We supply handling units to machine builders, who bolt them to robot flanges and load lathes and grinders with them. They need a three-jaw pneumatic parallel gripper whose jaws move in step, so that a round part is always picked up on centre. Most builders add their own fingers. This order includes a set for one steel part: a rim of 58 mm, 10 mm thick, then a shoulder just under 41 mm and 2.5 mm deep, then a stem just under 26 mm and 65 mm long. The stem points back at the gripper. On approach each finger must clear the rim by 2 mm.

Grinding dust and coolant mist surround the unit. Users want to blow its inside clear and regrease it without taking it apart.

The maker has its own lathes, mills, grinders, printers and assembly room, and regular suppliers of castings, forgings, mouldings, sheet work, gears, springs, heat treatment and coatings.

| Item | Target or limit |
|---|---|
| Jaw travel | 10 mm each |
| Closing force, just above the jaw | 551 N per jaw at 6 bar |
| Payload, at rest | 8 kg at 6 bar |
| Load on one jaw | 2,500 N along the gripper's axis; 50 N m tipping along its travel, at full life |
| Time to open or close | 0.2 s |
| Air | 3 to 8 bar, through two G1/8 ports or the adapter plate |
| Body diameter; diameter with jaws open | 130 mm; 150 mm |
| Height with fingers | 180 mm |
| Mass with fingers | 3.0 kg |
| Adapter plate | three screws on a 90 mm circle, M6 from above or M8 from below; centring disc SLZZ-25; two 5 mm pins |
| Finger patterns on each jaw | top: two M6, 18 mm apart, sleeves ZBH-9; end: two M5, 14 mm apart, sleeves ZBH-7 |
| Position switches | round, 4 mm |
| Volume | 500 a year; fingers in smaller lots |
| Cost to make, with fingers | €450 |

# The design

**What the long stem does to the jaws**

The stem decides the proportions. It points back at the body, so the grip has to stand more than 65 mm above it, and every newton at the rim tips a jaw. With the grip about 100 mm above the jaw's guide, 450 N at the rim already makes 45 N m, close to the 50 N m that the jaw must bear for a full life. The guide is therefore sized by tipping, and the drive by 551 N per jaw.

**One piston for three jaws**

Three small cylinders, one per jaw, would each need 551 N / 0.6 MPa = 918 mm², a 34 mm bore, and something would still have to keep them in step. One piston on the axis that drives all three jaws from one piece gives the centring for nothing. I put a wedge with three slanted T-hooks on the piston rod, each hook running in a slanted slot in a jaw. Rising, the backs of the hooks push the jaws out. Falling, their wings pull the jaws in.

The slant trades force for height. With friction of 0.1 on ramp and guide, a jaw gets (cos a − 0.1 sin a)/(sin a + 0.1 cos a) − 0.1 of its third of the piston force, where a is the lean from the axis. At 45° that is 0.72; at 36.5° it is 1.00. A 63 mm bore with a 16 mm rod has 2,916 mm² on the closing side, so 1,750 N at 6 bar, or 583 N per jaw. At 45° only 419 N would arrive. At 36.5° it is 583 N, and about 567 N after an estimated loss in the seals. A 50 mm bore would give about 350 N. A 25° ramp would grip harder, but needs 21.4 mm of piston stroke instead of 13.5, which adds 8 mm to the cylinder and 8 mm to the wedge's room. I take 36.5°: 13.5 mm of piston for 10 mm of jaw.

Friction left aside, each hook carries 583 N / sin 36.5° = 980 N across its ramp. Its wings bear on 4.6 mm of width over 9.3 mm of length where the part is held, 23 MPa. With the jaws shut only 5.6 mm of length is engaged, and the pressure is 38 MPa. Wedge and jaws are case-hardened 16MnCr5, ground where they slide.

**Guides that take the tipping**

Rolling guides would run with less friction, but three preloaded sets weigh heavily on €450. I use plain T-guides: a hardened steel jaw in hard-anodised aluminium. The jaw's foot is 25.6 mm wide and its neck 14 mm. Fully open, 36 mm of its shoulders is still in the guide. There 50 N m becomes a pair of forces about 24 mm apart, 2.1 kN each, and the shoulders, 4.7 mm wide on each side, see a peak near 25 MPa if the load tapers evenly, and more where play lets the jaw bear on its ends. A pull of 2,500 N along the axis averages about 7 MPa. With the jaw fully open the finger sits 9.5 mm outside the middle of the guided length, and the mouth sees about 21 MPa.

Both housings are 6061-T6. They weigh an estimated 1.1 kg; in steel they would come to about 3.3 kg and break the mass limit alone. At 500 a year a casting tool would be paid for by few units, and the bore, guides and joint would need machining anyway, so both are cut from bar. The three guides are milled in one clamping, so that they share a centre.

**Housing, air and stops**

The lower housing is a blind cylinder: a 6 mm floor, a 16.5 mm piston and 13.5 mm of stroke make 36 mm. Over the centring recess the floor is 3.4 mm thick; taken as a clamped plate of that thickness, 63 mm across, it sees about 34 MPa in the middle at 8 bar. The upper housing is 32 mm high. A 76 mm spigot centres the two, a 4 mm pin in a radial slot clocks them, and six M5 screws come from below. Tightened to 4.8 N m, each screw clamps with about 4.8 kN. The pair under a jaw has to hold 2.5 kN from the jaw and about 1.2 kN from the air at 8 bar.

Three scallops between the jaws take the upper housing down to 50 mm above the base, so that a key reaches the M6 mounting screws. The same holes are threaded M8 from below.

Both G1/8 ports sit on one flat. One duct opens under the piston. The other meets a 3 mm riser that runs up between the bore and the spigot's O-ring groove, with about 1.2 mm of metal on either side below the bore's lead-in. Because it rises inside the O-ring, it needs no seal of its own. The ducts, 2 and 1.7 mm, also throttle the stroke. Spare M5 ports in the base serve the adapter plate and are closed by screws on O-rings. Two M5 ports higher up lead into the wedge's room for purge air and grease.

The piston stops on the cylinder floor and on a boss under the upper housing. It is turned aluminium with a bought X-ring and a split magnet ring, which 4 mm switches sense from slots under the jaws. The gripper carries no wiring.

A 2 mm stainless cover closes the wedge's room. The fingers pass over it, so it is let 1.3 mm into the housing and they clear it by 0.3 mm.

**Fingers and inserts**

The finger screws are 18 mm apart and their heads are 10 mm across, so a straight post between them could be only about 7 mm thick. With 551 N acting 70 mm above the root, such a post would see 260 MPa. I make it 12 mm thick and 18 mm wide, and let the 11 mm counterbores run up both faces as flutes. The section keeps a modulus near 290 mm³ and the stress falls to about 134 MPa, under half the 305 MPa or so at which plain normalised C45 yields. Whether the 1 mm radius at the root lasts under repeated gripping must be worked out before release. The finger is milled, as suits small lots, and nickel plated against the mist.

The part's shape sits in a separate insert, hardened and ground as a set of three, with arcs of 58, 41 and 26 mm. They are concentric with the jaws 7 mm open, which leaves 3 mm to release. A new part of similar size then needs new inserts and not new fingers.

**Putting it together**

The rod goes through its seal from above, and the wedge is held 20 mm above its shut position. The jaws slide in from outside, their noses passing 0.5 mm under the hooks. Pressed down, the wedge enters the slots and draws them in. Piston, magnet, seal and one M8 screw follow from below, then the lower housing, whose 20° lead-in takes the piston seal. Cover, sleeves and fingers come next. The inserts go on last, because they hide the inner finger screws.

**Against the brief**

- Jaw travel: met, 10 mm nominal, of which play in the hooks takes about 0.05 mm. Rim clearance: met, 3 mm at the middle of each arc and 2.6 mm at its ends. Stem: met, with about 12 mm to spare above the cover.
- Closing force: 567 N estimated against 551 N. That is only 3% in hand and rests on the friction, so it is to be tested.
- Payload: at rest, with the gripper's axis upright and the weight centred, met for a dry part and missed for an oily one; held sideways or off centre, it is to be tested. An estimated 450 N per finger at the rim holds 3 × 450 × 0.1 = 135 N on an oily part, against 78 N. That is a factor of 1.7, where 2 is usual; dry, with friction of 0.15, it is 2.6. The margin doesn't cover fast moves: held by friction alone and moved at 1 g, an oily part should stay under 3.4 kg and a dry one under 5.1 kg, for a factor of 2. Fingers for heavier parts must carry them on a lip; this order's part weighs about 0.5 kg and needs none.
- 2,500 N along the axis: met when it acts alone, with about 21 MPa on the guide in the worst position and about 90 MPa in the 7.1 mm wall beside it, where 6061-T6 yields at 276 MPa; together with the tipping from a grip, it is to be tested. 50 N m for a full life: to be tested.
- Air at 3 to 8 bar: met by the body, whose floor sees 34 MPa at 8 bar against a fatigue strength of about 95 MPa; missed with these fingers. At 8 bar they put 60 N m on a jaw and shorten the guide's life, so their supply must be set to 6 bar. Each set needs a regulator locked at that pressure, which the builder fits ahead of the valve; it isn't in the model yet. Even there the 45 N m is an estimate, and a guide with less friction gives more, so the force at the rim must be measured before the first set ships. If it passes 500 N, which makes 50 N m at 100 mm, the regulator is locked lower.
- Stroke time: about 0.15 s estimated, to be tested.
- Body: met, 116 mm. Jaws open: met, 131 mm. Height: met, 159 mm. Mass: met, 2.59 kg, from 1.87 kg bare and an estimated 0.24 kg per finger.
- Adapter plate, finger patterns and ports: met, with a 90 mm circle, a 25 mm centring seat, M6 at 18 mm, M5 at 14 mm and two G1/8. Switches: the slots fit them; that they sense the magnet through the wall is to be tested. Purging and greasing: the ports are there; how well air and grease reach the guides is to be tested.
- Cost: not costed; machining times and suppliers' prices must be added up before release. Plain guides, bar stock, one piston and exchangeable inserts serve it. The regulator, and the check valve named below, add to it.

Three weak spots remain. The guides have no wipers, so in grinding dust they depend on purge air. Unless a dust test shows that this is enough, wipers must be added at their mouths. The grip lasts only as long as the air, so the valve must keep its state and the supply must hold. Every gripper therefore needs a pilot-operated check valve with a hand vent, to trap the air when the supply fails; the model lacks this too. Before first use the builder fits it in the closing port, or in the adapter plate where that brings the air, and joins its pilot to the opening line. Like the hose fittings, it isn't counted in the size and mass above. How long it holds a part is to be tested. And the guide's play, about 0.035 mm after anodising, lets a finger lean roughly 0.1 mm at the rim before it takes load. Where the three lean unequally the part sits off centre, so centring must be measured, and the buyer asked what error is allowed.

design.py (build123d, millimetres) builds the pieces and their assembly, and ends with product, the parts list, where each made piece names the folder of its shop programs. Its other words: bodies: what moves as one, the first standing still; joints: a tree, each at 0 in the pose drawn; stops: copies that meet at the end of a range; couples: gears, screws, belts and cables; order: each copy with the way it comes from, and how far; show: about six seconds of the product at work; stands: false if it is held, hung or bolted down; mounted: what a wall, door or bench holds; carries: the load of its use; yearly: how many are made in a year; spec: the ratings, loads, sizes and flows of such a product; aside: pushed off its place meanwhile; drives: what moves each axis; tools: tool points with their payload.

FILE: design.py
"""Three-jaw pneumatic centric gripper, bore 63, with tall fingers and stepped arc inserts.

A double-acting piston moves a triple wedge. Its three T-hooks run in slanted slots of the
base jaws, which slide radially in the upper housing: the rising piston opens them.
"""
from math import atan2, cos, degrees, radians, sin, sqrt, tan

from build123d import *


# ---- Layout and motion
JAW_ANGLES = (0, 120, 240)
SCALLOP_ANGLES = tuple(a + 60 for a in JAW_ANGLES)
PORT_ANGLE = SCALLOP_ANGLES[2]
JAW_STROKE = 10
PISTON_STROKE = 13.5
RATIO = JAW_STROKE / PISTON_STROKE
RAMP = degrees(atan2(JAW_STROKE, PISTON_STROKE))  # lean of the hooks from the axis
OPENING = 7
LIFT = OPENING / RATIO
LEAD = 0.3  # chamfer on the mouths of seats and threads
EDGE, JOINT_EDGE = 0.3, 0.1  # chamfer on outer edges; the housings meet in a hairline
PITCH = {3: 0.5, 5: 0.8, 6: 1, 8: 1.25}  # ISO 261 coarse threads
TAP_DRILL = {3: 2.5, 5: 4.2, 6: 5, 8: 6.8}
RUN_OUT = 2  # pitches that a blind hole is drilled beyond its thread

# ---- Both housings
BODY_D = 116
FLAT_R = 54  # the three jaw flats and the port flat
LOWER_H = 36
UPPER_H = 32
MOUNT_R, MOUNT_D = 45, TAP_DRILL[8]  # M6 from above, or M8 from below
MOUNT_HEAD_D, MOUNT_HEAD_DEPTH = 11, 5.5  # for ISO 4762 M6
MOUNT_THREAD = 16
SENSOR_R, SENSOR_D, SENSOR_MOUTH = 47.5, 4.3, 3  # C-slot for 4 mm round cylinder switches
SENSOR_TOP, SENSOR_END_Z, SENSOR_END_D = 10, 7.5, 4  # in the upper housing a cross hole ends the slot
TIE_R, TIE_SPREAD = 47, 19  # housing screws, a pair under each jaw
TIE_ANGLES = tuple(a + side * TIE_SPREAD for a in JAW_ANGLES for side in (-1, 1))
TIE_D, TIE_HEAD_D, TIE_HEAD_DEPTH, TIE_THREAD = 5.5, 9.5, 9, 9.4
PIN_R, PIN_ANGLE, PIN_D, PIN_L = 47, 90, 4, 12  # ISO 8734 pin, shut in, that clocks the housings
PIN_SET = 7  # it stands on a shoulder in an H7 hole of the lower housing
PIN_SLOT_W, PIN_SLOT_RUN, PIN_SLOT_DEPTH = 4.05, 1, PIN_L - PIN_SET + 0.5  # a radial slot above it, so only the spigot centres
REAM_STOCK, REAM_ROOM = 0.3, 1  # a reamed hole is drilled this much smaller and deeper
SPIGOT_D, SPIGOT_H, SPIGOT_PLAY = 76, 4.5, 0.08  # centres the upper housing
SEAL_LEAD_R, SEAL_LEAD_L = 0.8, 2.2  # 20 degree lead-in for the rod seal

# ---- Lower housing
BORE_D, FLOOR_T = 63, 6
BORE_LEAD_R, BORE_LEAD_L = 1.4, 3.8  # 20 degree lead-in, which the piston seal meets only below the riser's notch
SPIGOT_GROOVE_D, SPIGOT_GROOVE_W, SPIGOT_GROOVE_Z = 73.7, 2, 2.5  # squeezes its O-ring by 23%
CENTRING_D, CENTRING_DEPTH = 25, 2.6  # H8, for the SLZZ-25 centring disc
BASE_PIN_ANGLES = (PORT_ANGLE - 90, PORT_ANGLE + 90)
BASE_PIN_D, BASE_PIN_DEPTH = 5, 6  # H8, for ISO 8734 pins on the mounting circle
PORT_Y, PORT_Z = 12, 12  # the port at -y opens the jaws, the one at +y closes them
PORT_D, PORT_PITCH, PORT_THREAD = 9.728, 0.907, 8  # ISO 228 G1/8
PORT_DRILL, PORT_DEPTH = 8.8, 10
DUCT_D, DUCT_Z = {-1: 2, 1: 1.7}, 10  # the ducts are the throttles that set the stroke time
RISER_R, RISER_D, RISER_NOTCH = 34.2, 3, 2  # closing air rises inside the spigot's seal
RISER_X = sqrt(RISER_R**2 - PORT_Y**2)
DUCT_END = {-1: 28, 1: RISER_X + 0.5}  # where each port's duct ends, from the axis
UNDER_PORT_X, UNDER_PORT_THREAD = 38.5, 11.2  # spare M5 ports for air from an adapter plate
UNDER_SEAT_D, UNDER_SEAT_DEPTH = 10, 3  # sinks the head of the screw that closes each
UNDER_GLAND_D, UNDER_GLAND_DEPTH = 7.5, 0.8  # squeezes the O-ring under that head by 20%

# ---- Upper housing, heights from its underside
SCALLOP_R, SCALLOP_CENTRE, SCALLOP_Z = 60, 92.5, 14
GUIDE_Z, GUIDE_W, GUIDE_H, NECK_W = 12, 26, 12, 14
GUIDE_BEVEL = 0.8  # clears the radius at the jaw's neck
POCKET_D, POCKET_Z, RELIEF_X = 26, 8, 30  # room for the wedge, a little below the guides
BOSS_D, RECESS_DEPTH = 45, SPIGOT_H + 0.2  # the piston stops on the boss
RECESS_LEAD_R, RECESS_LEAD_ANGLE = 0.5, 30  # lead-in for the spigot's O-ring
ROD_BORE = 16  # H7 before anodising
ROD_GROOVE_D, ROD_GROOVE_W, ROD_GROOVE_Z = 20.5, 3.1, 3.8  # squeezes the rod seal by 13%
SERVICE_Z, SERVICE_END, SERVICE_POINT, SERVICE_THREAD = 8.8, 11, 0.76, 8  # M5 purge and grease ports
PLUG_L, PLUG_SUNK = 6, 0.3

# ---- Cover
COVER_T, COVER_JAW_R, COVER_SCREW_SIDE_R, COVER_CORNER = 2, 19.5, 23.5, 5
COVER_SEAT_DEPTH, COVER_SEAT_GAP = 1.3, 0.2  # it is let into the housing, so that the fingers pass over it
COVER_SCREW_R, COVER_THREAD = 19, 7
COVER_SINK_D, COVER_HOLE_D = 6.72, 4  # ISO 10642 M3: its smallest head, 5.54 across, bears on 11 mm2 of the cover

# ---- Base jaw, from its outer end and its underside
GUIDE_PLAY = 0.06  # anodising leaves 0.035 of it; each jaw and the rod are ground to suit their guides
JAW_L, JAW_H, JAW_FOOT_W, JAW_ROOT_R = 49.5, 21, 25.6, 0.7
JAW_FOOT_H, JAW_NECK_W = GUIDE_H - GUIDE_PLAY, NECK_W - GUIDE_PLAY
JAW_TOP_L, JAW_STEP = 33.5, 2.5  # beyond the finger's face the jaw dips under the cover
NOSE_X, NOSE_Z = -45.3, 16  # the slot's mouth lies in a lower nose, which stays under the cover at full stroke
RUN_IN_X, RUN_IN_ANGLE = -46, 6  # the shoulders fall away toward the nose, so that no edge meets the guide
FINGER_X, FINGER_PITCH, FINGER_THREAD = -18.5, 18, 10.3
SLEEVE_SEAT_D, SLEEVE_SEAT_DEPTH = 9, 2.1  # H8, for ZBH-9 centring sleeves
END_PITCH, END_Z, END_THREAD = 14, 5, 9
END_SEAT_D, END_SEAT_DEPTH = 7, 1.6  # H8, for ZBH-7 centring sleeves
RAMP_X = -32  # where the floor of the hook's slot meets the underside
HOOK_SLOT_W, HOOK_SLOT_T, LIP_T, LIP_GAP = 10.4, 3.5, 3.5, 5.4
HOOK_LEAD, HOOK_LEAD_ANGLE, HOOK_LEAD_R = 0.5, 120, 0.25  # chamfer round the slot's mouth and the hook's lower end

# ---- Wedge, from the underside of its head
HEAD_D, HEAD_H, HEAD_GAP = 48, 8, 0.5  # the gap stays under the head when shut
HOOK_W, WEB_W, HOOK_GROOVE = 10, 5, LIP_T + 0.6
HOOK_PLAY = 0.02  # at each of the hook's two ground flanks
HOOK_T = HOOK_SLOT_T - 2 * HOOK_PLAY
ARM_FILLET = 18
ROD_D = ROD_BORE - GUIDE_PLAY
ROD_RELIEF_D, ROD_RELIEF_W = 15.4, 2  # run-out for the grinding wheel
ROD_THREAD = 12
HEAD_HOLE_D, HEAD_HOLE_DEPTH = 8, 4  # pocket that holds a store of grease

# ---- Piston, from the pad that it stops on
PISTON_D, PISTON_H = BORE_D - 0.3, LOWER_H - FLOOR_T - PISTON_STROKE
PAD_D, PAD_H = 34, 2.5  # lets the air under the piston
SKIRT_D = 60  # the land below the magnet stands clear of the opening duct
ROD_SEAT_DEPTH = 4.5
BOLT_HOLE_D, BOLT_HEAD_D, BOLT_HEAD_DEPTH, PISTON_SCREW_L = 8.4, 19, 6, 16
PISTON_GROOVE_D, PISTON_GROOVE_W, PISTON_GROOVE_Z = 56.9, 4.2, 12.8  # squeezes the piston seal by 14%
MAGNET_D, MAGNET_BORE, MAGNET_T, MAGNET_Z = 62, 50, 4, 7.1  # gives about 4.5 mT in the sensor slots
MAGNET_SPLIT, MAGNET_PLAY = 1, 0.2  # it is sprung open over the skirt into its groove
MAGNET_GROOVE_D, MAGNET_GROOVE_W = MAGNET_BORE - MAGNET_PLAY, MAGNET_T + MAGNET_PLAY
SPRING_SEAT_D, HUB_D, SPRING_SEAT_DEPTH = 49, 35, 4.5  # empty in the version without a spring

# ---- Seals
PISTON_SEAL_BORE, PISTON_SEAL_CORD = 56.74, 3.53  # X-ring AS 568-228, which fills 80% of its groove
ROD_SEAL_BORE, ROD_SEAL_CORD = 15.54, 2.62  # X-ring AS 568-114, likewise
JOINT_SEAL_BORE, JOINT_SEAL_CORD = 73, 1.5
PORT_SEAL_BORE, PORT_SEAL_CORD = 5, 1
WASHER_BORE, WASHER_WEB, WASHER_D, WASHER_T, WASHER_LIP = 8.7, 10.6, 14, 1, 0.15  # bonded seal M8

# ---- Centring sleeve ZBH-9
SLEEVE_D, SLEEVE_BORE, SLEEVE_L = SLEEVE_SEAT_D - 0.02, 6.4, 4

# ---- Finger, from the middle of its post and its underside
FINGER_W, FINGER_H, POST_T = 18, 90, 12
FOOT_IN, FOOT_OUT, FOOT_H = -18, -FINGER_X, 14
ROOT_R, FINGER_EDGE = 1, 0.5
FLUTE_D, SCREW_SEAT_Z, FINGER_HOLE_D = 11, 7.5, 6.3  # the counterbores run up the post as flutes
INSERT_HOLE_D, INSERT_HEAD_D, INSERT_HEAD_X = 3.4, 6.5, 0.5

# ---- Arc insert, from the centre of its arcs and its underside
INSERT_W, INSERT_H = 32, 19
INSERT_BACK = FLAT_R + OPENING + FINGER_X - POST_T / 2
INSERT_GAP = 13  # between neighbours that hold a workpiece; 0.9 is left when shut
LEDGE_Z, STEP_Z = 8.5, 6
INSERT_ARCS = ((58, LEDGE_Z, INSERT_H), (41, STEP_Z, LEDGE_Z), (26, 0, STEP_Z))  # diameter, from, to
HORN_X = 24.7  # the sharp ends of the high arc are cut back to here
INSERT_CORNER, LEDGE_CORNER = 4.2, 4  # 45 degree corners at the back, round ones on the ledge
EAR_L, EAR_PLAY, KEY_MARGIN = 2.4, 0.2, 2.5  # two ears hug the post, and a rib lies in its flute
RIB_D, RIB_X = FLUTE_D - 0.5, INSERT_BACK + POST_T / 2 - FINGER_PITCH / 2
INSERT_THREAD = 6.8
INSERT_SCREW_ZS = (6, 14)
INSERT_Z = FINGER_H - INSERT_H  # on the finger

# ---- Heights in the product, with the jaws shut
JAW_Z = LOWER_H + GUIDE_Z
WEDGE_Z = LOWER_H + POCKET_Z + HEAD_GAP
ROD_L = WEDGE_Z - (FLOOR_T + PISTON_H - ROD_SEAT_DEPTH)
COVER_Z = LOWER_H + UPPER_H - COVER_SEAT_DEPTH

# ---- Openings that carry the hooks' lead-ins: x from, x to, y from, y to
LIP_X = RAMP_X - HOOK_SLOT_T / cos(radians(RAMP)) - RATIO * (NOSE_Z - HOOK_LEAD)  # upper end of the lips' flanks
HEEL_X = FLAT_R + RAMP_X - (HOOK_PLAY + HOOK_T) / cos(radians(RAMP)) + RATIO * (JAW_Z - WEDGE_Z - HOOK_LEAD)  # lower end of the wings' flanks
JAW_MOUTHS = [(x, LIP_X + 3 * HOOK_LEAD_R, -w / 2, w / 2) for x, w in ((LIP_X, HOOK_SLOT_W), (LIP_X - LIP_T, LIP_GAP))]
HOOK_MOUTHS = [(HEEL_X - HOOK_GROOVE, x, *sorted((side * w / 2, side * NECK_W / 2))) for x, w in ((HEEL_X, WEB_W), (HEAD_D / 2, HOOK_W)) for side in (-1, 1)]

UP = (Align.CENTER, Align.CENTER, Align.MIN)
DOWN = (Align.CENTER, Align.CENTER, Align.MAX)
OUTWARD = (Align.MIN, Align.CENTER)
STANDING = (Align.CENTER, Align.MIN)
FLIP = Rot(180, 0, 0)
SIDEWAYS = Rot(0, 90, 0)


def about(angle, x=0, y=0, z=0):
    """A place in the frame of the jaw or flat that lies at this angle round the axis."""
    return Rot(0, 0, angle) * Pos(x, y, z)


def ramp_plane(x, z):
    """The section across a ramp through (x, 0, z): its x is the ramp's outward normal, its z runs up the ramp."""
    return Plane(Pos(x, 0, z) * Rot(0, -RAMP, 0))


JAW_RAMP = ramp_plane(RAMP_X, 0)
WEDGE_RAMP = ramp_plane(FLAT_R + RAMP_X, JAW_Z - WEDGE_Z)


def hole(d, depth, lead=0):
    """A hole down from each current location, with a chamfer at its mouth."""
    Cylinder(d / 2, depth, align=DOWN, mode=Mode.SUBTRACT)
    if lead:
        Cone(d / 2, d / 2 + lead, lead, align=DOWN, mode=Mode.SUBTRACT)


def tapped_hole(size, depth, lead=LEAD):
    """A blind metric thread with its run-out."""
    hole(size, depth, lead)
    hole(TAP_DRILL[size], depth + RUN_OUT * PITCH[size])


def reamed_hole(d, depth):
    """A blind pin hole with the room that its reamer needs."""
    hole(d, depth, LEAD)
    hole(d - REAM_STOCK, depth + REAM_ROOM)


def hook_lead(x0, x1, y0, y1):
    """The funnel that leads down from z = 0 into an opening."""
    flare = HOOK_LEAD * tan(radians(HOOK_LEAD_ANGLE / 2))
    with BuildPart(mode=Mode.PRIVATE) as funnel:
        for z, grow in ((-HOOK_LEAD, 0), (0, flare)):
            with BuildSketch(Plane(((x0 + x1) / 2, (y0 + y1) / 2, z))):
                RectangleRounded(x1 - x0 + 2 * grow, y1 - y0 + 2 * grow, HOOK_LEAD_R + grow)
        loft(ruled=True)
    return funnel.part


def body_outline():
    with BuildSketch() as outline:
        Circle(BODY_D / 2)
        with Locations([about(a, FLAT_R) for a in (*JAW_ANGLES, PORT_ANGLE)]):
            Rectangle(BODY_D, BODY_D, align=OUTWARD, mode=Mode.SUBTRACT)
    return outline.sketch


def guide_section(grow=0):
    """The inverted T of a jaw's guide."""
    with BuildSketch() as section:
        Rectangle(GUIDE_W, GUIDE_H, align=STANDING)
        Rectangle(NECK_W, UPPER_H, align=STANDING)
        chamfer(section.vertices().sort_by_distance((0, GUIDE_H, 0))[:2], GUIDE_BEVEL)
        if grow:
            offset(amount=grow, kind=Kind.INTERSECTION)
    return section.sketch


def make_lower_housing():
    spigot_r, top = (SPIGOT_D - SPIGOT_PLAY) / 2, LOWER_H + SPIGOT_H
    with BuildPart() as housing:
        extrude(body_outline(), LOWER_H)
        chamfer(housing.edges().group_by(Axis.Z)[0], EDGE)
        chamfer(housing.edges().group_by(Axis.Z)[-1], JOINT_EDGE)
        # Spigot with its O-ring groove
        with Locations((0, 0, LOWER_H)):
            Cylinder(spigot_r, SPIGOT_H, align=UP)
        chamfer(housing.edges().sort_by(Axis.Z)[-1], LEAD)
        with BuildSketch(Plane.XZ):
            with Locations((SPIGOT_GROOVE_D / 2, LOWER_H + SPIGOT_GROOVE_Z)):
                Rectangle(SPIGOT_H, SPIGOT_GROOVE_W, align=OUTWARD)
        revolve(axis=Axis.Z, mode=Mode.SUBTRACT)
        # Cylinder bore
        with Locations((0, 0, top)):
            hole(BORE_D, top - FLOOR_T)
            Cone(BORE_D / 2, BORE_D / 2 + BORE_LEAD_R, BORE_LEAD_L, align=DOWN, mode=Mode.SUBTRACT)
        # Sensor slots
        with BuildSketch():
            with PolarLocations(SENSOR_R, len(JAW_ANGLES)):
                Circle(SENSOR_D / 2)
                Rectangle(FLAT_R, SENSOR_MOUTH, align=OUTWARD)
        extrude(amount=LOWER_H, mode=Mode.SUBTRACT)
        # Mounting face
        with Locations(FLIP):
            hole(CENTRING_D, CENTRING_DEPTH, LEAD)
        with Locations([about(a, MOUNT_R) * FLIP for a in SCALLOP_ANGLES]):
            hole(MOUNT_D, LOWER_H)
            hole(8, MOUNT_THREAD, LEAD)
        with Locations([about(a, MOUNT_R) * FLIP for a in BASE_PIN_ANGLES]):
            reamed_hole(BASE_PIN_D, BASE_PIN_DEPTH)
        # Housing screws and clocking pin
        with Locations([about(a, TIE_R) * FLIP for a in TIE_ANGLES]):
            hole(TIE_D, LOWER_H)
            hole(TIE_HEAD_D, TIE_HEAD_DEPTH, LEAD)
        with Locations(about(PIN_ANGLE, PIN_R, 0, LOWER_H)):
            reamed_hole(PIN_D, PIN_SET)
        # Working ports, their ducts, and the spare ports underneath
        for side, end in DUCT_END.items():
            with Locations(about(PORT_ANGLE, FLAT_R, side * PORT_Y, PORT_Z) * SIDEWAYS):
                hole(PORT_D, PORT_THREAD, LEAD)
                hole(PORT_DRILL, PORT_DEPTH)
            with Locations(about(PORT_ANGLE, FLAT_R, side * PORT_Y, DUCT_Z) * SIDEWAYS):
                hole(DUCT_D[side], FLAT_R - end)
            with Locations(about(PORT_ANGLE, UNDER_PORT_X, side * PORT_Y) * FLIP):
                hole(UNDER_SEAT_D, UNDER_SEAT_DEPTH)
                hole(UNDER_GLAND_D, UNDER_SEAT_DEPTH + UNDER_GLAND_DEPTH)
                tapped_hole(5, UNDER_PORT_THREAD, 0)
        # Riser, and the notch that lets its air in above the piston
        with Locations(about(PORT_ANGLE, RISER_X, PORT_Y, top)):
            hole(RISER_D, top - DUCT_Z + RISER_D / 2)
        with BuildSketch(Plane.XY.offset(top)):
            with Locations(about(PORT_ANGLE + degrees(atan2(PORT_Y, RISER_X)))):
                Rectangle(RISER_R, RISER_D, align=OUTWARD)
        extrude(amount=-RISER_NOTCH, mode=Mode.SUBTRACT)
    return housing.part


def make_upper_housing():
    with BuildPart() as housing:
        extrude(body_outline(), UPPER_H)
        chamfer(housing.edges().group_by(Axis.Z)[0], JOINT_EDGE)
        # Scallops with the mounting holes
        with BuildSketch(Plane.XY.offset(SCALLOP_Z)):
            with Locations([about(a, SCALLOP_CENTRE) for a in SCALLOP_ANGLES]):
                Circle(SCALLOP_R)
        extrude(amount=UPPER_H, mode=Mode.SUBTRACT)
        chamfer(housing.edges().group_by(Axis.Z)[-1], EDGE)
        with Locations([about(a, MOUNT_R, 0, SCALLOP_Z) for a in SCALLOP_ANGLES]):
            hole(MOUNT_D, SCALLOP_Z)
            hole(MOUNT_HEAD_D, MOUNT_HEAD_DEPTH, LEAD)
        # Seat of the cover, with its lead-in
        seat = cover_outline(COVER_SEAT_GAP)
        extrude(Pos(0, 0, UPPER_H) * seat, -COVER_SEAT_DEPTH, mode=Mode.SUBTRACT)
        loft([Pos(0, 0, UPPER_H - LEAD) * seat, Pos(0, 0, UPPER_H) * cover_outline(COVER_SEAT_GAP + LEAD)], ruled=True, mode=Mode.SUBTRACT)
        # T-guides, each with a lead-in at its mouth
        for a in JAW_ANGLES:
            across = about(a, 0, 0, GUIDE_Z) * Plane.YZ.location
            extrude(across * guide_section(), FLAT_R, mode=Mode.SUBTRACT)
            loft([across * Pos(0, 0, FLAT_R - LEAD) * guide_section(), across * Pos(0, 0, FLAT_R) * guide_section(LEAD)], ruled=True, mode=Mode.SUBTRACT)
        # Wedge pocket
        with BuildSketch(Plane.XY.offset(POCKET_Z)):
            Circle(POCKET_D / 2)
            with PolarLocations(RELIEF_X / 2, len(JAW_ANGLES)):
                SlotCenterToCenter(RELIEF_X, NECK_W)
        extrude(amount=UPPER_H, mode=Mode.SUBTRACT)
        # Rod bore with its seal groove, and the recess for the spigot round the stop boss
        with Locations((0, 0, POCKET_Z)):
            hole(ROD_BORE, POCKET_Z, LEAD)
        with BuildSketch(Plane.XZ):
            with Locations((0, ROD_GROOVE_Z)):
                Rectangle(ROD_GROOVE_D / 2, ROD_GROOVE_W, align=OUTWARD)
            Polygon((BOSS_D / 2, 0), (SPIGOT_D / 2 + RECESS_LEAD_R, 0), (SPIGOT_D / 2, RECESS_LEAD_R / tan(radians(RECESS_LEAD_ANGLE))),
                    (SPIGOT_D / 2, RECESS_DEPTH), (BOSS_D / 2, RECESS_DEPTH), align=None)
        revolve(axis=Axis.Z, mode=Mode.SUBTRACT)
        # Ends of the sensor slots
        with Locations([about(a, SENSOR_R) for a in JAW_ANGLES]):
            Cylinder(SENSOR_D / 2, SENSOR_TOP, align=UP, mode=Mode.SUBTRACT)
            Box(FLAT_R, SENSOR_MOUTH, SENSOR_END_Z, align=(*OUTWARD, Align.MIN), mode=Mode.SUBTRACT)
        with Locations([about(a, FLAT_R, 0, SENSOR_END_Z) * SIDEWAYS for a in JAW_ANGLES]):
            hole(SENSOR_END_D, FLAT_R - SENSOR_R)
        # Threads for the housing and cover screws, and the clocking slot
        with Locations([about(a, TIE_R) * FLIP for a in TIE_ANGLES]):
            tapped_hole(5, TIE_THREAD)
        with Locations([about(a, COVER_SCREW_R, 0, UPPER_H - COVER_SEAT_DEPTH) for a in SCALLOP_ANGLES]):
            tapped_hole(3, COVER_THREAD)
        with BuildSketch():
            with Locations(about(PIN_ANGLE, PIN_R)):
                SlotCenterToCenter(PIN_SLOT_RUN, PIN_SLOT_W)
        extrude(amount=PIN_SLOT_DEPTH, mode=Mode.SUBTRACT)
        # Purge and grease ports, which open into the floor of the wedge pocket
        with Locations([about(PORT_ANGLE, FLAT_R, side * PORT_Y, SERVICE_Z) * SIDEWAYS for side in (-1, 1)]):
            hole(5, SERVICE_THREAD, LEAD)
            hole(TAP_DRILL[5], FLAT_R - SERVICE_END)
            with Locations((0, 0, SERVICE_END - FLAT_R)):
                Cone(0, TAP_DRILL[5] / 2, SERVICE_POINT, align=DOWN, mode=Mode.SUBTRACT)
    return housing.part


def jaw_outline():
    """The jaw seen from above: its foot is mitred to clear its neighbours."""
    foot, neck = JAW_FOOT_W / 2, JAW_NECK_W / 2
    corners = [(0, foot), ((foot - neck) / tan(radians(SCALLOP_ANGLES[0])) - JAW_L, foot), (-JAW_L, neck)]
    with BuildSketch() as outline:
        Polygon(*corners, *[(x, -y) for x, y in reversed(corners)], align=None)
    return outline.sketch


def make_base_jaw():
    with BuildPart() as jaw:
        with BuildSketch(Plane.YZ) as section:
            Rectangle(JAW_FOOT_W, JAW_FOOT_H, align=STANDING)
            chamfer(section.vertices(), EDGE)
            Rectangle(JAW_NECK_W, JAW_H, align=STANDING)
            fillet(section.vertices().sort_by_distance((0, JAW_FOOT_H, 0))[:2], JAW_ROOT_R)
        extrude(amount=-JAW_L)
        extrude(jaw_outline(), JAW_H, mode=Mode.INTERSECT)
        # Step under the cover, and the nose that passes under the raised hook when the jaw is fitted
        with Locations((-JAW_TOP_L, 0, JAW_H - JAW_STEP), (NOSE_X, 0, NOSE_Z)):
            Box(JAW_L, JAW_FOOT_W, JAW_H, align=(Align.MAX, Align.CENTER, Align.MIN), mode=Mode.SUBTRACT)
        # Run-in of the shoulders
        with Locations(Pos(RUN_IN_X, 0, JAW_FOOT_H) * Rot(0, -RUN_IN_ANGLE, 0)), GridLocations(0, 2 * (JAW_NECK_W + JAW_ROOT_R), 1, 2):
            Box(JAW_L, JAW_NECK_W, JAW_H, align=(Align.MAX, Align.CENTER, Align.MIN), mode=Mode.SUBTRACT)
        # Slanted inner end with the T-slot for the wedge's hook
        with BuildSketch(JAW_RAMP):
            inward = (Align.MAX, Align.CENTER)
            Rectangle(HOOK_SLOT_T, HOOK_SLOT_W, align=inward)
            Rectangle(JAW_L, LIP_GAP, align=inward)
            with Locations((-HOOK_SLOT_T - LIP_T, 0)):
                Rectangle(JAW_L, 2 * JAW_FOOT_W, align=inward)
        extrude(amount=JAW_L, both=True, mode=Mode.SUBTRACT)
        for mouth in JAW_MOUTHS:
            add(Pos(0, 0, NOSE_Z) * hook_lead(*mouth), mode=Mode.SUBTRACT)
        # Sleeve seats and threads for a finger, on top and on the end
        with Locations((FINGER_X, 0, JAW_H)), GridLocations(FINGER_PITCH, 0, 2, 1):
            hole(SLEEVE_SEAT_D, SLEEVE_SEAT_DEPTH, LEAD)
            tapped_hole(6, FINGER_THREAD, 0)
        with Locations(Pos(0, 0, END_Z) * SIDEWAYS), GridLocations(0, END_PITCH, 1, 2):
            hole(END_SEAT_D, END_SEAT_DEPTH)
            tapped_hole(5, END_THREAD, 0)
    return jaw.part


def wedge_star():
    """The wedge's head seen from above: three arms that blend into one another."""
    with BuildSketch() as star:
        with PolarLocations(0, len(JAW_ANGLES)):
            Rectangle(HEAD_D, HOOK_W, align=OUTWARD)
        fillet(star.vertices().sort_by_distance((0, 0, 0))[:len(JAW_ANGLES)], ARM_FILLET)
        Circle(HEAD_D / 2, mode=Mode.INTERSECT)
    return star.sketch


def make_wedge():
    with BuildPart() as wedge:
        extrude(wedge_star(), HEAD_H)
        # Each arm ends in a T-hook: its chamfered back opens the jaw, its two wings close it
        with BuildSketch(*[Plane(about(a) * WEDGE_RAMP.location) for a in JAW_ANGLES]):
            with Locations((-HOOK_PLAY, 0)):
                Rectangle(HEAD_D, 2 * HOOK_W, align=OUTWARD)
                with GridLocations(0, HOOK_W, 1, 2):
                    RegularPolygon(EDGE, 4)
            with Locations((-HOOK_PLAY - HOOK_T - HOOK_GROOVE, 0)), GridLocations(0, WEB_W + HOOK_W / 2, 1, 2):
                Rectangle(HOOK_GROOVE, HOOK_W / 2, align=OUTWARD)
        extrude(amount=2 * HEAD_H, both=True, mode=Mode.SUBTRACT)
        for mouth in HOOK_MOUTHS:
            add([about(a) * FLIP * hook_lead(*mouth) for a in JAW_ANGLES], mode=Mode.SUBTRACT)
        # Rod, with a lead-in for its seal
        with BuildSketch(Plane.XZ):
            Polygon((0, 0), (0, -ROD_L), (ROD_D / 2 - SEAL_LEAD_R, -ROD_L), (ROD_D / 2, SEAL_LEAD_L - ROD_L),
                    (ROD_D / 2, -ROD_RELIEF_W), (ROD_RELIEF_D / 2, -ROD_RELIEF_W), (ROD_RELIEF_D / 2, 0), align=None)
        revolve(axis=Axis.Z)
        with Locations(Pos(0, 0, -ROD_L) * FLIP):
            tapped_hole(8, ROD_THREAD)
        with Locations((0, 0, HEAD_H)):
            hole(HEAD_HOLE_D, HEAD_HOLE_DEPTH, LEAD)
    return wedge.part


def make_piston():
    with BuildPart() as piston:
        with Locations((0, 0, MAGNET_Z)):
            Cylinder(PISTON_D / 2, PISTON_H - MAGNET_Z, align=UP)
        with Locations((0, 0, PAD_H)):
            Cylinder(SKIRT_D / 2, MAGNET_Z - PAD_H, align=UP)
        rims = piston.edges().filter_by(GeomType.CIRCLE).sort_by(Axis.Z)
        chamfer([rims[0], rims[-1]], EDGE)
        Cylinder(PAD_D / 2, PAD_H, align=UP)
        # Grooves for the seal and the magnet, and the spring seat
        with BuildSketch(Plane.XZ):
            with Locations((PISTON_GROOVE_D / 2, PISTON_GROOVE_Z)):
                Rectangle(PISTON_D, PISTON_GROOVE_W, align=OUTWARD)
            with Locations((MAGNET_GROOVE_D / 2, MAGNET_Z)):
                Rectangle(PISTON_D, MAGNET_GROOVE_W, align=OUTWARD)
            with Locations((HUB_D / 2, PISTON_H)):
                Rectangle((SPRING_SEAT_D - HUB_D) / 2, SPRING_SEAT_DEPTH, align=(Align.MIN, Align.MAX))
        revolve(axis=Axis.Z, mode=Mode.SUBTRACT)
        with Locations((0, 0, PISTON_H)):
            hole(ROD_BORE, ROD_SEAT_DEPTH, LEAD)
            hole(BOLT_HOLE_D, PISTON_H)
        with Locations(FLIP):
            hole(BOLT_HEAD_D, BOLT_HEAD_DEPTH, LEAD)
    return piston.part


def cover_outline(grow=0):
    with BuildSketch() as outline:
        RegularPolygon(COVER_JAW_R + grow, 3, major_radius=False, rotation=SCALLOP_ANGLES[0])
        RegularPolygon(COVER_SCREW_SIDE_R + grow, 3, major_radius=False, mode=Mode.INTERSECT)
        fillet(outline.vertices(), COVER_CORNER + grow)
    return outline.sketch


def make_cover():
    with BuildPart() as cover:
        extrude(cover_outline(), COVER_T)
        with Locations([about(a, COVER_SCREW_R, 0, COVER_T) for a in SCALLOP_ANGLES]):
            CounterSinkHole(COVER_HOLE_D / 2, COVER_SINK_D / 2, counter_sink_angle=90)
    return cover.part


def make_sleeve():
    with BuildPart() as sleeve:
        Cylinder(SLEEVE_D / 2, SLEEVE_L, align=UP)
        chamfer(sleeve.edges().filter_by(GeomType.CIRCLE), LEAD)
        Hole(SLEEVE_BORE / 2)
    return sleeve.part


def finger_outline():
    """The finger seen from its side: a post on a foot."""
    with BuildSketch() as outline:
        with Locations((FOOT_IN, 0)):
            Rectangle(FOOT_OUT - FOOT_IN, FOOT_H, align=(Align.MIN, Align.MIN))
        Rectangle(POST_T, FINGER_H, align=STANDING)
        _, foot_top, post_top = outline.vertices().group_by(Axis.Y)
        chamfer(post_top + foot_top.sort_by_distance((0, FOOT_H, 0))[2:], FINGER_EDGE)
        fillet(outline.vertices().sort_by_distance((0, FOOT_H, 0))[:2], ROOT_R)
    return outline.sketch


def make_finger():
    with BuildPart() as finger:
        extrude(Plane.XZ * finger_outline(), FINGER_W / 2, both=True)
        chamfer(finger.faces().filter_by(Axis.Y).edges(), FINGER_EDGE)
        with Locations((0, 0, FINGER_H)), GridLocations(FINGER_PITCH, 0, 2, 1):
            hole(FLUTE_D, FINGER_H - SCREW_SEAT_Z, EDGE)
        with Locations(FLIP), GridLocations(FINGER_PITCH, 0, 2, 1):
            hole(FINGER_HOLE_D, FOOT_H)
            hole(SLEEVE_SEAT_D, SLEEVE_SEAT_DEPTH, LEAD)
        with Locations([Pos(POST_T / 2, 0, INSERT_Z + z) * SIDEWAYS for z in INSERT_SCREW_ZS]):
            hole(INSERT_HOLE_D, POST_T)
            hole(INSERT_HEAD_D, POST_T / 2 - INSERT_HEAD_X)
    return finger.part


def insert_outline():
    """The insert's blank seen from above. Its front faces lie parallel to its neighbours'."""
    half, sector = INSERT_W / 2, radians(180 / len(JAW_ANGLES))
    nose = INSERT_GAP / 2 / sin(sector)
    corners = [(INSERT_BACK + EAR_L, half - INSERT_CORNER - EAR_L), (INSERT_BACK - INSERT_CORNER, half), (nose + half / tan(sector), half)]
    with BuildSketch() as outline:
        Polygon(*corners, (nose, 0), *[(x, -y) for x, y in reversed(corners)], align=None)
    return outline.sketch


def ledge_outline():
    """The blank with the two corners of its ledge rounded."""
    with BuildSketch() as outline:
        add(insert_outline())
        fillet(outline.vertices().group_by(Axis.X)[1], LEDGE_CORNER)
    return outline.sketch


def make_insert():
    with BuildPart() as insert:
        with BuildSketch():
            add(insert_outline())
            with Locations((INSERT_BACK, 0)):
                Rectangle(POST_T, FINGER_W + EAR_PLAY, align=OUTWARD, mode=Mode.SUBTRACT)
            with Locations((RIB_X, 0)):
                Circle(RIB_D / 2)
        extrude(amount=INSERT_H)
        with BuildSketch(Plane.XY.offset(STEP_Z)):
            Rectangle(2 * HORN_X, 2 * INSERT_W)
            add(ledge_outline(), mode=Mode.SUBTRACT)
        extrude(amount=INSERT_H, mode=Mode.SUBTRACT)
        # Ears and rib stop short of the top and the bottom
        with Locations((INSERT_BACK, 0, 0), (INSERT_BACK, 0, INSERT_H)):
            Box(POST_T, INSERT_W, 2 * KEY_MARGIN, align=(*OUTWARD, Align.CENTER), mode=Mode.SUBTRACT)
        # Stepped arcs that take the workpiece
        for d, floor, top in INSERT_ARCS:
            with Locations((0, 0, top)):
                hole(d, top - floor, EDGE)
        with Locations((0, 0, LEDGE_Z)):
            Box(2 * HORN_X, INSERT_W, INSERT_H, align=UP, mode=Mode.SUBTRACT)
        with Locations([Pos(RIB_X + RIB_D / 2, 0, z) * SIDEWAYS for z in INSERT_SCREW_ZS]):
            tapped_hole(3, INSERT_THREAD)
    return insert.part


# ---- Bought parts
CAP_HEAD = {3: (5.5, 2.5), 5: (8.5, 4), 6: (10, 5)}  # ISO 4762 head and key
BUTTON_HEAD = {5: (9.5, 0.4, 9.5, 2.75, 3), 8: (17.8, 1.5, 13.2, 4.4, 5)}  # ISO 7380-1 M5 and 7380-2 M8: rim, its height, dome, head height, key


def hexagon(key, z):
    with BuildSketch(Plane.XY.offset(z)) as socket:
        RegularPolygon(key / 2, 6, major_radius=False)
    return socket.sketch


def make_cap_screw(size, length):
    head, key = CAP_HEAD[size]
    with BuildPart() as screw:
        Cylinder(head / 2, size, align=UP)
        Cylinder(size / 2, length, align=DOWN)
        ends = screw.edges().filter_by(GeomType.CIRCLE).sort_by(Axis.Z)
        chamfer([ends[0], ends[-1]], size / 10)
        extrude(hexagon(key, size), -0.55 * size, mode=Mode.SUBTRACT)
    return screw.part


def make_button_screw(size, length):
    rim_d, rim_h, dome_d, head_h, key = BUTTON_HEAD[size]
    foot, crown = (dome_d / 2, rim_h), (0.65 * key, head_h)
    with BuildPart() as screw:
        Cylinder(size / 2, length, align=DOWN)
        chamfer(screw.edges().sort_by(Axis.Z)[0], size / 10)
        Cylinder(rim_d / 2, rim_h, align=UP)
        with BuildSketch(Plane.XZ):
            with BuildLine():
                Polyline(foot, (0, rim_h), (0, head_h), crown)
                RadiusArc(crown, foot, 0.6 * dome_d)
            make_face()
        revolve(axis=Axis.Z)
        extrude(hexagon(key, head_h), -0.6 * head_h, mode=Mode.SUBTRACT)
    return screw.part


def make_cover_screw():
    with BuildPart() as screw:
        Cylinder(1.5, 8, align=DOWN)
        chamfer(screw.edges().sort_by(Axis.Z)[0], 0.3)
        Cone(1.5, COVER_SINK_D / 2, COVER_SINK_D / 2 - 1.5, align=DOWN)
        extrude(hexagon(2, 0), -1.3, mode=Mode.SUBTRACT)
    return screw.part


def make_plug():
    with BuildPart() as plug:
        Cylinder(2.5, PLUG_L, align=DOWN)
        chamfer(plug.edges().sort_by(Axis.Z)[0], 0.6)
        extrude(hexagon(2.5, 0), -2.3, mode=Mode.SUBTRACT)
    return plug.part


def make_pin():
    with BuildPart() as pin:
        Cylinder(PIN_D / 2, PIN_L, align=UP)
        chamfer(pin.edges().filter_by(GeomType.CIRCLE), LEAD)
    return pin.part


def make_x_ring(bore, cord):
    lobe = 0.2 * cord
    with BuildPart() as ring:
        with BuildSketch(Plane.XZ):
            with Locations(((bore + cord) / 2, 0)):
                Rectangle(cord - lobe, cord - lobe)
                with GridLocations(cord - 2 * lobe, cord - 2 * lobe, 2, 2):
                    Circle(lobe)
        revolve(axis=Axis.Z)
    return ring.part


def make_joint_seal():
    with BuildPart() as ring:
        Torus((SPIGOT_GROOVE_D + SPIGOT_D) / 4, JOINT_SEAL_CORD / 2)  # stretched onto the spigot
    return ring.part


def make_port_seal():
    with BuildPart() as ring:
        Torus((PORT_SEAL_BORE + PORT_SEAL_CORD) / 2, PORT_SEAL_CORD / 2)
    return ring.part


def make_magnet():
    with BuildPart() as magnet:
        Cylinder(MAGNET_D / 2, MAGNET_T)
        Hole(MAGNET_BORE / 2)
        with Locations(about(SCALLOP_ANGLES[0])):
            Box(MAGNET_D, MAGNET_SPLIT, MAGNET_T, align=(*OUTWARD, Align.CENTER), mode=Mode.SUBTRACT)
    return magnet.part


def make_washer_ring():
    with BuildPart() as ring:
        Cylinder(WASHER_D / 2, WASHER_T, align=UP)
        Hole(WASHER_WEB / 2)
    return ring.part


def make_washer_lip():
    inner, outer = WASHER_BORE / 2, WASHER_WEB / 2
    half = [(inner, 0.3 * WASHER_T), (inner + 0.25, -WASHER_LIP), (inner + 0.5, -WASHER_LIP), (outer, 0)]
    with BuildPart() as lip:
        with BuildSketch(Plane.XZ):
            Polygon(*half, *[(r, WASHER_T - z) for r, z in reversed(half)], align=None)
        revolve(axis=Axis.Z)
    return lip.part


if __name__ == "__main__":
    jaw, finger, insert, sleeve = make_base_jaw(), make_finger(), make_insert(), make_sleeve()
    housing_screw, finger_screw, insert_screw = make_cap_screw(5, 35), make_cap_screw(6, 16), make_cap_screw(3, 10)
    cover_screw, plug, port_screw, port_seal = make_cover_screw(), make_plug(), make_button_screw(5, 6), make_port_seal()
    on_upper = Pos(0, 0, LOWER_H)
    on_ports = [about(PORT_ANGLE, UNDER_PORT_X, side * PORT_Y, UNDER_SEAT_DEPTH) for side in (-1, 1)]
    on_piston = Pos(0, 0, FLOOR_T + LIFT)
    on_washer = on_piston * Pos(0, 0, BOLT_HEAD_DEPTH - WASHER_T)
    on_jaws = [about(a, FLAT_R + OPENING, 0, JAW_Z) for a in JAW_ANGLES]
    on_fingers = [place * Pos(FINGER_X, 0, JAW_H) for place in on_jaws]
    on_seats = [place * Pos(side * FINGER_PITCH / 2, 0, 0) for place in on_fingers for side in (-1, 1)]
    assembly = Compound(children=[
        Location() * make_lower_housing(),  # Lower housing-1
        on_upper * make_upper_housing(),  # Upper housing-1
        about(PIN_ANGLE, PIN_R, 0, LOWER_H - PIN_SET) * make_pin(),  # Housing pin-1
        on_upper * Pos(0, 0, SPIGOT_GROOVE_Z) * make_joint_seal(),  # Housing O-ring-1
        on_upper * Pos(0, 0, ROD_GROOVE_Z) * make_x_ring(ROD_SEAL_BORE, ROD_SEAL_CORD),  # Rod seal-1
        *[about(a, TIE_R, 0, TIE_HEAD_DEPTH) * FLIP * housing_screw for a in TIE_ANGLES],  # Housing screw
        *[place * Pos(0, 0, UNDER_GLAND_DEPTH / 2) * port_seal for place in on_ports],  # Port O-ring
        *[place * FLIP * port_screw for place in on_ports],  # Port screw
        *[on_upper * about(PORT_ANGLE, FLAT_R - PLUG_SUNK, side * PORT_Y, SERVICE_Z) * SIDEWAYS * plug for side in (-1, 1)],  # Port plug
        Pos(0, 0, COVER_Z) * make_cover(),  # Cover-1
        *[about(a, COVER_SCREW_R, 0, COVER_Z + COVER_T) * cover_screw for a in SCALLOP_ANGLES],  # Cover screw
        Pos(0, 0, WEDGE_Z + LIFT) * make_wedge(),  # Wedge-1
        on_piston * make_piston(),  # Piston-1
        on_piston * Pos(0, 0, PISTON_GROOVE_Z) * make_x_ring(PISTON_SEAL_BORE, PISTON_SEAL_CORD),  # Piston seal-1
        on_piston * Pos(0, 0, MAGNET_Z) * make_magnet(),  # Magnet ring-1
        on_washer * make_washer_ring(),  # Bonded seal ring-1
        on_washer * make_washer_lip(),  # Bonded seal lip-1
        on_washer * FLIP * make_button_screw(8, PISTON_SCREW_L),  # Piston screw-1
        *[place * jaw for place in on_jaws],  # Base jaw
        *[place * Pos(0, 0, -SLEEVE_SEAT_DEPTH) * sleeve for place in on_seats],  # Centring sleeve
        *[place * finger for place in on_fingers],  # Finger
        *[place * Pos(0, 0, SCREW_SEAT_Z) * finger_screw for place in on_seats],  # Finger screw
        *[place * Pos(-POST_T / 2 - INSERT_BACK, 0, INSERT_Z) * insert for place in on_fingers],  # Arc insert
        *[place * Pos(INSERT_HEAD_X, 0, INSERT_Z + z) * SIDEWAYS * insert_screw for place in on_fingers for z in INSERT_SCREW_ZS],  # Insert screw
    ])


def point(angle, x=1, y=0, z=0):
    return list(about(angle, x, y, z).position)


def copies(name, *numbers):
    return [f"{name}-{n}" for n in numbers]


def pair(name, n):
    """The two copies of a piece that belong to jaw n."""
    return copies(name, 2 * n - 1, 2 * n)


def entering(n):
    """Where the rest stands, measured from jaw n, when that jaw meets its hook: the wedge raised, the jaws run out to match."""
    out = [about(a, ENTRY_LIFT * RATIO).position for a in JAW_ANGLES]
    shifts = {"Upper housing-1": Vector(), "Rod seal-1": Vector(), "Wedge-1": Vector(0, 0, ENTRY_LIFT), **{f"Base jaw-{k}": out[k - 1] for k in range(1, n)}}
    return {name: list(shift - out[n - 1]) for name, shift in shifts.items()}


JAWS = list(enumerate(JAW_ANGLES, 1))
ENTRY_GAP = 0.5  # between the raised hooks and the jaws' noses, while the jaws are fitted
ENTRY_LIFT = JAW_Z + NOSE_Z + ENTRY_GAP - (WEDGE_Z + LIFT)
GRIP_R, GRIP_Z = INSERT_ARCS[0][0] / 2, JAW_Z + JAW_H + INSERT_Z + (LEDGE_Z + INSERT_H) / 2
BAR, MOST_BAR = 6, 8
JAW_FORCE, PISTON_FORCE = 551, 1750  # newtons, closing at the rated pressure; the jaw's force is rated close above the jaw
JAW_AXIAL_LOAD, PAYLOAD_KG = 2500, 8
ABOVE, BELOW = [0, 0, 1], [0, 0, -1]
BONDED_SEAL = "bonded seal M8, 8.7 x 14 x 1, nitrile, 400 bar"

product = {
    "name": "Three-jaw pneumatic centric gripper, size 63, with arc fingers",
    "yearly": 500,  # an estimate for one size and version of the gripper; fingers and inserts suit one workpiece and come in smaller lots
    "pieces": {
        "Lower housing": {"folder": "lower_housing", "material": "aluminium 6061-T6", "finish": "anodised aluminium"},
        "Upper housing": {"folder": "upper_housing", "material": "aluminium 6061-T6", "finish": "anodised aluminium"},
        "Cover": {"folder": "cover", "material": "stainless steel 304", "finish": "stainless steel"},
        "Wedge": {"folder": "wedge", "material": "case-hardening steel 16MnCr5", "finish": "ground steel"},
        "Piston": {"folder": "piston", "material": "aluminium 6061-T6", "finish": "anodised aluminium"},
        "Base jaw": {"folder": "base_jaw", "material": "case-hardening steel 16MnCr5", "finish": "blackened steel"},
        "Centring sleeve": {"folder": "sleeve", "material": "stainless steel 303", "finish": "stainless steel"},
        "Finger": {"folder": "finger", "material": "steel C45", "finish": "nickel"},
        "Arc insert": {"folder": "insert", "material": "case-hardening steel 16MnCr5", "finish": "blackened steel"},
        "Housing pin": {"bought": "hardened dowel pin 4 m6 x 12, steel, ISO 8734", "material": "hardened steel, 60 HRC", "finish": "ground steel", "grams": 1.18},
        "Housing O-ring": {"bought": f"ORING {JOINT_SEAL_BORE}x{JOINT_SEAL_CORD}", "material": "rubber NBR"},
        "Rod seal": {"bought": f"X-ring seal {ROD_SEAL_BORE} x {ROD_SEAL_CORD}, NBR 70", "material": "rubber NBR", "finish": "black rubber", "grams": 0.4},
        "Piston seal": {"bought": f"X-ring seal {PISTON_SEAL_BORE} x {PISTON_SEAL_CORD}, NBR 70", "material": "rubber NBR", "finish": "black rubber", "grams": 2.3},
        "Port O-ring": {"bought": f"ORING {PORT_SEAL_BORE}x{PORT_SEAL_CORD}", "material": "rubber NBR"},
        "Magnet ring": {"bought": f"split piston magnet ring {MAGNET_D} x {MAGNET_BORE} x {MAGNET_T}, NdFeB bonded in NBR, axial, 0.55 T",
                        "material": "rubber NBR", "finish": "dark grey rubber", "grams": 22},  # by weight it is mostly magnet powder
        "Bonded seal ring": {"bought": BONDED_SEAL, "material": "zinc steel", "finish": "zinc steel", "grams": 0.51},
        "Bonded seal lip": {"bought": BONDED_SEAL, "material": "rubber", "finish": "black", "grams": 0.036},
        # Besides its thread, medium threadlocker holds every screw and plug
        "Piston screw": {"bought": f"flanged button head screw M8 x {PISTON_SCREW_L}, ISO 7380-2, steel 10.9", "material": "steel", "finish": "blackened steel", "grams": 10,
                         "threads": [{"male": True, "d": 8, "pitch": PITCH[8], "from": [0, 0, 0], "to": [0, 0, -PISTON_SCREW_L]}]},  # 14 N m
        "Housing screw": {"bought": "ISO4762 M5x35"},  # 4.8 N m
        "Cover screw": {"bought": "ISO10642 M3x8", "finish": "stainless steel"},  # 0.5 N m
        "Port screw": {"bought": "ISO7380 M5x6", "finish": "stainless steel"},  # 1.5 N m
        "Port plug": {"bought": f"ISO4026 M5x{PLUG_L}", "finish": "stainless steel"},  # closes a purge or grease port, which sees 0.5 bar at most
        "Finger screw": {"bought": "ISO4762 M6x16", "finish": "zinc steel"},  # class 10.9, 11 N m
        "Insert screw": {"bought": "ISO4762 M3x10", "finish": "zinc steel"},  # class 10.9, 1.3 N m
    },
    "bodies": {
        "housing": ["Lower housing-1", "Upper housing-1"],
        "piston": ["Wedge-1", "Piston-1", "Piston seal-1", "Magnet ring-1", "Bonded seal ring-1", "Bonded seal lip-1", "Piston screw-1"],
        **{f"jaw {n}": [f"Base jaw-{n}", f"Finger-{n}", f"Arc insert-{n}", *pair("Centring sleeve", n), *pair("Finger screw", n), *pair("Insert screw", n)] for n, a in JAWS},
    },
    "joints": [
        {"name": "piston", "type": "slide", "on": "housing", "moves": "piston", "at": [0, 0, LOWER_H + ROD_GROOVE_Z], "axis": ABOVE, "range": [-LIFT, PISTON_STROKE - LIFT]},
        *[{"name": f"jaw {n}", "type": "slide", "on": "housing", "moves": f"jaw {n}", "at": point(a, RELIEF_X, 0, JAW_Z + GUIDE_H / 2), "axis": point(a),
           "range": [-OPENING, JAW_STROKE - OPENING]} for n, a in JAWS],
    ],
    "stops": [
        {"joint": "piston", "at": -LIFT, "between": ["Piston-1", "Lower housing-1"]},
        {"joint": "piston", "at": PISTON_STROKE - LIFT, "between": ["Piston-1", "Upper housing-1"]},
    ],
    # Each couple is a T-hook of the wedge in its jaw's slot: it drives both ways, with 0.05 of lost motion at the jaw
    "couples": [{"follows": f"jaw {n}", "drive": "piston", "ratio": RATIO, "between": [f"Base jaw-{n}", "Wedge-1"]} for n, a in JAWS],
    # Air at 3 to 8 bar is the only supply, from an outside 5/2 valve through the two G1/8 ports; the gripper has no wiring.
    # The rod side of the piston has 2916 mm2: 1750 N at 6 bar and 2330 N at 8. Through the throttling ducts a stroke takes about 0.15 s.
    "drives": [{"joint": "piston", "by": ["Lower housing-1", "Piston-1"], "rated": PISTON_FORCE, "peak": round(PISTON_FORCE * MOST_BAR / BAR), "speed": 90}],
    # Up at the inserts, guide friction leaves 450 N a finger at 6 bar. The payload is rated at rest: held 3 times over if dry, 1.7 times if oily.
    "tools": [{"on": "Upper housing-1", "at": [0, 0, GRIP_Z], "payload_kg": PAYLOAD_KG}],
    "carries": [{"on": copies("Arc insert", 1, 2, 3), "newtons": 10 * PAYLOAD_KG}],
    "order": [
        {"group": "piston", "steps": [
            {"put": ["Piston-1"]},
            {"put": ["Magnet ring-1"], "from": BELOW, "travel": 15},
            {"put": ["Piston seal-1"], "from": ABOVE, "travel": 15},
        ]},
        {"group": "head", "steps": [
            {"put": ["Upper housing-1"]},
            {"put": ["Rod seal-1"], "from": BELOW, "travel": 15},
            {"put": ["Wedge-1"], "from": ABOVE, "travel": 45},
            # One arm holds the wedge raised, its rod in the bore. The other slides in one jaw after another, until the floor of its slot
            # stops on the back of its hook. Pressed down again, the wedge enters the three slots and draws the jaws in.
            *[{"put": [f"Base jaw-{n}"], "from": point(a), "travel": 50, "aside": entering(n)} for n, a in JAWS],
            {"put": ["@piston"], "from": BELOW, "travel": 20},
            {"put": ["Bonded seal ring-1", "Bonded seal lip-1"], "from": BELOW, "travel": 15},
            {"put": ["Piston screw-1"], "from": BELOW, "travel": 35},
        ]},
        {"put": ["Lower housing-1"]},
        {"put": ["Housing pin-1"], "from": ABOVE, "travel": 15},
        {"put": ["Housing O-ring-1"], "from": ABOVE, "travel": 10},
        {"put": ["@head"], "from": ABOVE, "travel": 35},
        {"put": copies("Housing screw", 1, 2, 3, 4, 5, 6), "from": BELOW, "travel": 50},
        {"put": copies("Port O-ring", 1, 2), "from": BELOW, "travel": 10},
        {"put": copies("Port screw", 1, 2), "from": BELOW, "travel": 15},
        {"put": copies("Port plug", 1, 2), "from": point(PORT_ANGLE), "travel": 10},
        {"put": ["Cover-1"], "from": ABOVE, "travel": 10},
        {"put": copies("Cover screw", 1, 2, 3), "from": ABOVE, "travel": 15},
        {"put": copies("Centring sleeve", 1, 2, 3, 4, 5, 6), "from": ABOVE, "travel": 10},
        {"put": copies("Finger", 1, 2, 3), "from": ABOVE, "travel": 20},
        {"put": copies("Finger screw", 1, 2, 3, 4, 5, 6), "from": ABOVE, "travel": 105},
        # The inserts cover the inner finger screws, so they go on last
        {"put": copies("Arc insert", 1, 2, 3), "from": ABOVE, "travel": 25},
        *[{"put": pair("Insert screw", n), "from": point(a), "travel": 20} for n, a in JAWS],
    ],
    "show": [
        {"move": {"piston": PISTON_STROKE - LIFT}, "seconds": 1},
        {"move": {"piston": -LIFT}, "seconds": 1.5},
        {"move": {"piston": PISTON_STROKE - LIFT}, "seconds": 1.5},
        {"move": {"piston": 0}, "seconds": 1},
        {"move": {"piston": 0}, "seconds": 1},
    ],
    "stands": False,  # it is bolted to the flange of a robot
    "mounted": ["Lower housing-1"],
    "spec": {
        "grams": 2590,  # 1873 g for the bare gripper, and an estimated 240 g for each finger with its insert and screws
        "mates": [["Lower housing-1", "G1/8"], ["Lower housing-1", f"PCD {2 * MOUNT_R}"]],
        "work": [{"drive": "piston", "by": "fluid", "out": "jaw 1", "travel": JAW_STROKE, "newtons": len(JAWS) * JAW_FORCE, "rated": PISTON_FORCE}],
        "loads": [
            {"in": "Lower housing-1", "bar": MOST_BAR},
            # For strength, each insert takes the jaw's whole rated force, without the loss that the finger's length brings
            *[{"on": f"Arc insert-{n}", "newtons": JAW_FORCE, "way": point(a), "at": point(a, GRIP_R, 0, GRIP_Z)} for n, a in JAWS],
            {"on": "Base jaw-1", "newtons": JAW_AXIAL_LOAD, "way": ABOVE},
        ],
        "flows": [  # from each port to its side of the piston
            {"of": "air", "bar": BAR, "in": point(PORT_ANGLE, FLAT_R - 2, -PORT_Y, PORT_Z), "out": [0, 0, FLOOR_T + LIFT / 2], "bore": 1.5},
            {"of": "air", "bar": BAR, "in": point(PORT_ANGLE, FLAT_R - 2, PORT_Y, PORT_Z), "out": point(PORT_ANGLE, (BOSS_D + BORE_D) / 4, 0, LOWER_H), "bore": 1.5},
        ],
    },
}
